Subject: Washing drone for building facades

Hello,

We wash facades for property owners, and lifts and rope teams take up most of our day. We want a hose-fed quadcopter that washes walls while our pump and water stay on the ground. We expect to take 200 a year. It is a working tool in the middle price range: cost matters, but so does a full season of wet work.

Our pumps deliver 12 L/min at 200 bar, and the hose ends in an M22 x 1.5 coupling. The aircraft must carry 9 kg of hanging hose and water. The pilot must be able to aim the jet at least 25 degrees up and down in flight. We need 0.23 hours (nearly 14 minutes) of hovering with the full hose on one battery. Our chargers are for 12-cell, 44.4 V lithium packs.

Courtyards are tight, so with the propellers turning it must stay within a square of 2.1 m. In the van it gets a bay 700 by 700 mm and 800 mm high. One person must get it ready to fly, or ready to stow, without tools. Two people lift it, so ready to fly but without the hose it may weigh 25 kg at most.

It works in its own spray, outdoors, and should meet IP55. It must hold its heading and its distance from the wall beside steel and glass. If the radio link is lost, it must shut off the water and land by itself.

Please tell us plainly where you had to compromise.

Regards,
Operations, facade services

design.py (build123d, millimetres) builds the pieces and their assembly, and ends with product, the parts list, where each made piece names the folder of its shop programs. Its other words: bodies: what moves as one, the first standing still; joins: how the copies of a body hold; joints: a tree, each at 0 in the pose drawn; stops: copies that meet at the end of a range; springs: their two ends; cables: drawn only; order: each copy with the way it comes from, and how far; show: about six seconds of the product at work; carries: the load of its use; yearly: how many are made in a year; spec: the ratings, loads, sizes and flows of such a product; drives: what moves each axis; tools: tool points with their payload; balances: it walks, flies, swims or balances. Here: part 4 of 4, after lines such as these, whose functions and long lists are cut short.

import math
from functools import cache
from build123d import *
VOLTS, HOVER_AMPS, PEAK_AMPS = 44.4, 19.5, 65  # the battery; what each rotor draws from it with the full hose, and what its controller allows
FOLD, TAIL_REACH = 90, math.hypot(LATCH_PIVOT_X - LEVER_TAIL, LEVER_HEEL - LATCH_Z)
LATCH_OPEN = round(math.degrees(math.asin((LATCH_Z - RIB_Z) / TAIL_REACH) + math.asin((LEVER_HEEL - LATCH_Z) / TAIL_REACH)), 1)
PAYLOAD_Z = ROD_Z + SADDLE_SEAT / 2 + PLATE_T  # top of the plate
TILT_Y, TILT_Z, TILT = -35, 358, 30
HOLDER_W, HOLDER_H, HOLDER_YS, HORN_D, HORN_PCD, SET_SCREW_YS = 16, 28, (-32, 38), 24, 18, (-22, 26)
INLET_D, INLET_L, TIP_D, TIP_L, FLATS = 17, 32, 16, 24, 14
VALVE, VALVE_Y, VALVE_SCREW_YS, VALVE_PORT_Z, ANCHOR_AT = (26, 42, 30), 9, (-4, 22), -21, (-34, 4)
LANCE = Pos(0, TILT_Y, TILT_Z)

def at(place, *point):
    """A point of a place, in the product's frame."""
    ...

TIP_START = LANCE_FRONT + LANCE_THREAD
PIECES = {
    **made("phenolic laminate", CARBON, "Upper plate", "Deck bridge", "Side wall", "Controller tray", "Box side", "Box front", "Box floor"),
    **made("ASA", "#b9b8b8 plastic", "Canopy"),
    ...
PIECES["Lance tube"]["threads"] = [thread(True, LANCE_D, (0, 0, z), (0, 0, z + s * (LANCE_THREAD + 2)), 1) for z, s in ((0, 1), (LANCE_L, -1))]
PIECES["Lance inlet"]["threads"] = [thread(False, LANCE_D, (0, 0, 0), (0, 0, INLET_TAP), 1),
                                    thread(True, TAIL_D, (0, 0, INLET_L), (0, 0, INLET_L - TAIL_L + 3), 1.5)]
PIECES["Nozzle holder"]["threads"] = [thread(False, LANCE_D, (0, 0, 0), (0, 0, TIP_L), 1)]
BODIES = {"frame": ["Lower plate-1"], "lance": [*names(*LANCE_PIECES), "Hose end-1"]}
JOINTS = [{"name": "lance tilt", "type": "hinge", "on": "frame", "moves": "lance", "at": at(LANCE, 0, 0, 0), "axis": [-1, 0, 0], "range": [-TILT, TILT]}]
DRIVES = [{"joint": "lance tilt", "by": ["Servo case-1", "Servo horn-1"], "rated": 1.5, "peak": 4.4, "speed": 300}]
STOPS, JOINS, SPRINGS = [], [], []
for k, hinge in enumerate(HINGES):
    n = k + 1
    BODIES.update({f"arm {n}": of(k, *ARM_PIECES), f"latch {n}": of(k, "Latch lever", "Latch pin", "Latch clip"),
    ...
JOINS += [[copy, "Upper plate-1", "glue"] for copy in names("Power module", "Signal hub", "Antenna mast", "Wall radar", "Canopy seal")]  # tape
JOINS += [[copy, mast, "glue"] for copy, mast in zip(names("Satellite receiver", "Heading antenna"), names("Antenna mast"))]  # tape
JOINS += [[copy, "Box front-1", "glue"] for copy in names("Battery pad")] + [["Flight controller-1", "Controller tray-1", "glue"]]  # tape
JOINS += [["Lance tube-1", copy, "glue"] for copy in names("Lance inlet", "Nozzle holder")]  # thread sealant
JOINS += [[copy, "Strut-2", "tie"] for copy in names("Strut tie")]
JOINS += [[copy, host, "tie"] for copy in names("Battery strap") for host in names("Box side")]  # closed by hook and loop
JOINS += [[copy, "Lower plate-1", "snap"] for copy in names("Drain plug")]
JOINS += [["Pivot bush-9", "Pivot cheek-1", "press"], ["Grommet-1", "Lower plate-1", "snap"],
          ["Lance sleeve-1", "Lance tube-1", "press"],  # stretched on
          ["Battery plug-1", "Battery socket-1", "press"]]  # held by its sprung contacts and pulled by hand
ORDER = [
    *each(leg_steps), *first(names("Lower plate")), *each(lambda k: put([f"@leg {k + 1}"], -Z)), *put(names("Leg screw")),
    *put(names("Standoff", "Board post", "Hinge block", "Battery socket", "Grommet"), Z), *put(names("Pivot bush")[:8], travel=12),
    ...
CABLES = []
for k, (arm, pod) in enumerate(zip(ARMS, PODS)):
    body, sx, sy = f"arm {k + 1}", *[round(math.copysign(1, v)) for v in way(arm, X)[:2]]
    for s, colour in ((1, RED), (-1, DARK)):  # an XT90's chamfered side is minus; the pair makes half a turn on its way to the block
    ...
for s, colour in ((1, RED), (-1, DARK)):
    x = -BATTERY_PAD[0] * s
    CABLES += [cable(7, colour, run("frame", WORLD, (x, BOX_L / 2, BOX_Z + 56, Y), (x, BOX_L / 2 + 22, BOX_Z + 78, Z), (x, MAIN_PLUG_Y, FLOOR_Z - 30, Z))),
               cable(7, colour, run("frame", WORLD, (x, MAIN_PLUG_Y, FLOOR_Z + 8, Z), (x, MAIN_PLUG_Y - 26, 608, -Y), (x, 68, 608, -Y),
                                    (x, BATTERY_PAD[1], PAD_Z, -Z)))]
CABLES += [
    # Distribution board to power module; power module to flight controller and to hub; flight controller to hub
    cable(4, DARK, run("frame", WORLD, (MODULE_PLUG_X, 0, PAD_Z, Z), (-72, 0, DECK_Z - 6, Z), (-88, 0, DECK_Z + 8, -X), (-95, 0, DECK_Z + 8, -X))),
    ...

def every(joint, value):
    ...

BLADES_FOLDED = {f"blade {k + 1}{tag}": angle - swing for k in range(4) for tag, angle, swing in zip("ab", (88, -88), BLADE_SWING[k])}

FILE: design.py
product = {
    "name": "Facade-washing quadcopter",
    "yearly": 200,
    "pieces": PIECES,
    "bodies": BODIES,
    "joins": JOINS,
    "joints": JOINTS,
    "stops": STOPS,
    "springs": SPRINGS,
    "drives": DRIVES,
    "tools": [{"on": "Hose anchor-1", "at": [*ANCHOR_AT, PAYLOAD_Z - 20], "payload_kg": 9}],
    "balances": True,
    "cables": CABLES,
    "order": ORDER,
    "carries": [{"on": ["Hose anchor-1"], "newtons": 90}],
    "show": [{"light": True, "seconds": 0.2},
             {"move": {**every("rotor", 720), "lance tilt": 25}, "seconds": 1.2, "steady": True},
             {"move": {**every("rotor", 1800), "lance tilt": -TILT}, "seconds": 1.8, "steady": True},
             {"move": {**every("rotor", 2520), "lance tilt": 0}, "seconds": 1.2, "steady": True},
             {"move": {**every("safety", 25), **BLADES_FOLDED}, "seconds": 0.7},
             {"move": every("latch", LATCH_OPEN - 1), "seconds": 0.4},
             {"move": every("fold", FOLD), "seconds": 1.2}],
    "spec": {"grams": 17200, "volts": VOLTS, "watts": round(4 * VOLTS * HOVER_AMPS), "ip": 55, "run_hours": 0.23,
             "loads": [*[{"on": f"Hub plate-{n}", "newtons": 150, "way": [0, 0, 1]} for n in range(1, 5)],
                       {"on": "Nozzle-1", "newtons": 50, "way": [0, 1, 0]}, {"in": "Lance tube-1", "bar": 200}],
             "flows": [{"of": "water", "bar": 200, "in": at(LANCE, 0, HOLDER_YS[1] + INLET_L - 2, 0), "out": at(LANCE, 0, TIP_START - TIP_L + 2, 0),
                        "bore": 4}]},
}
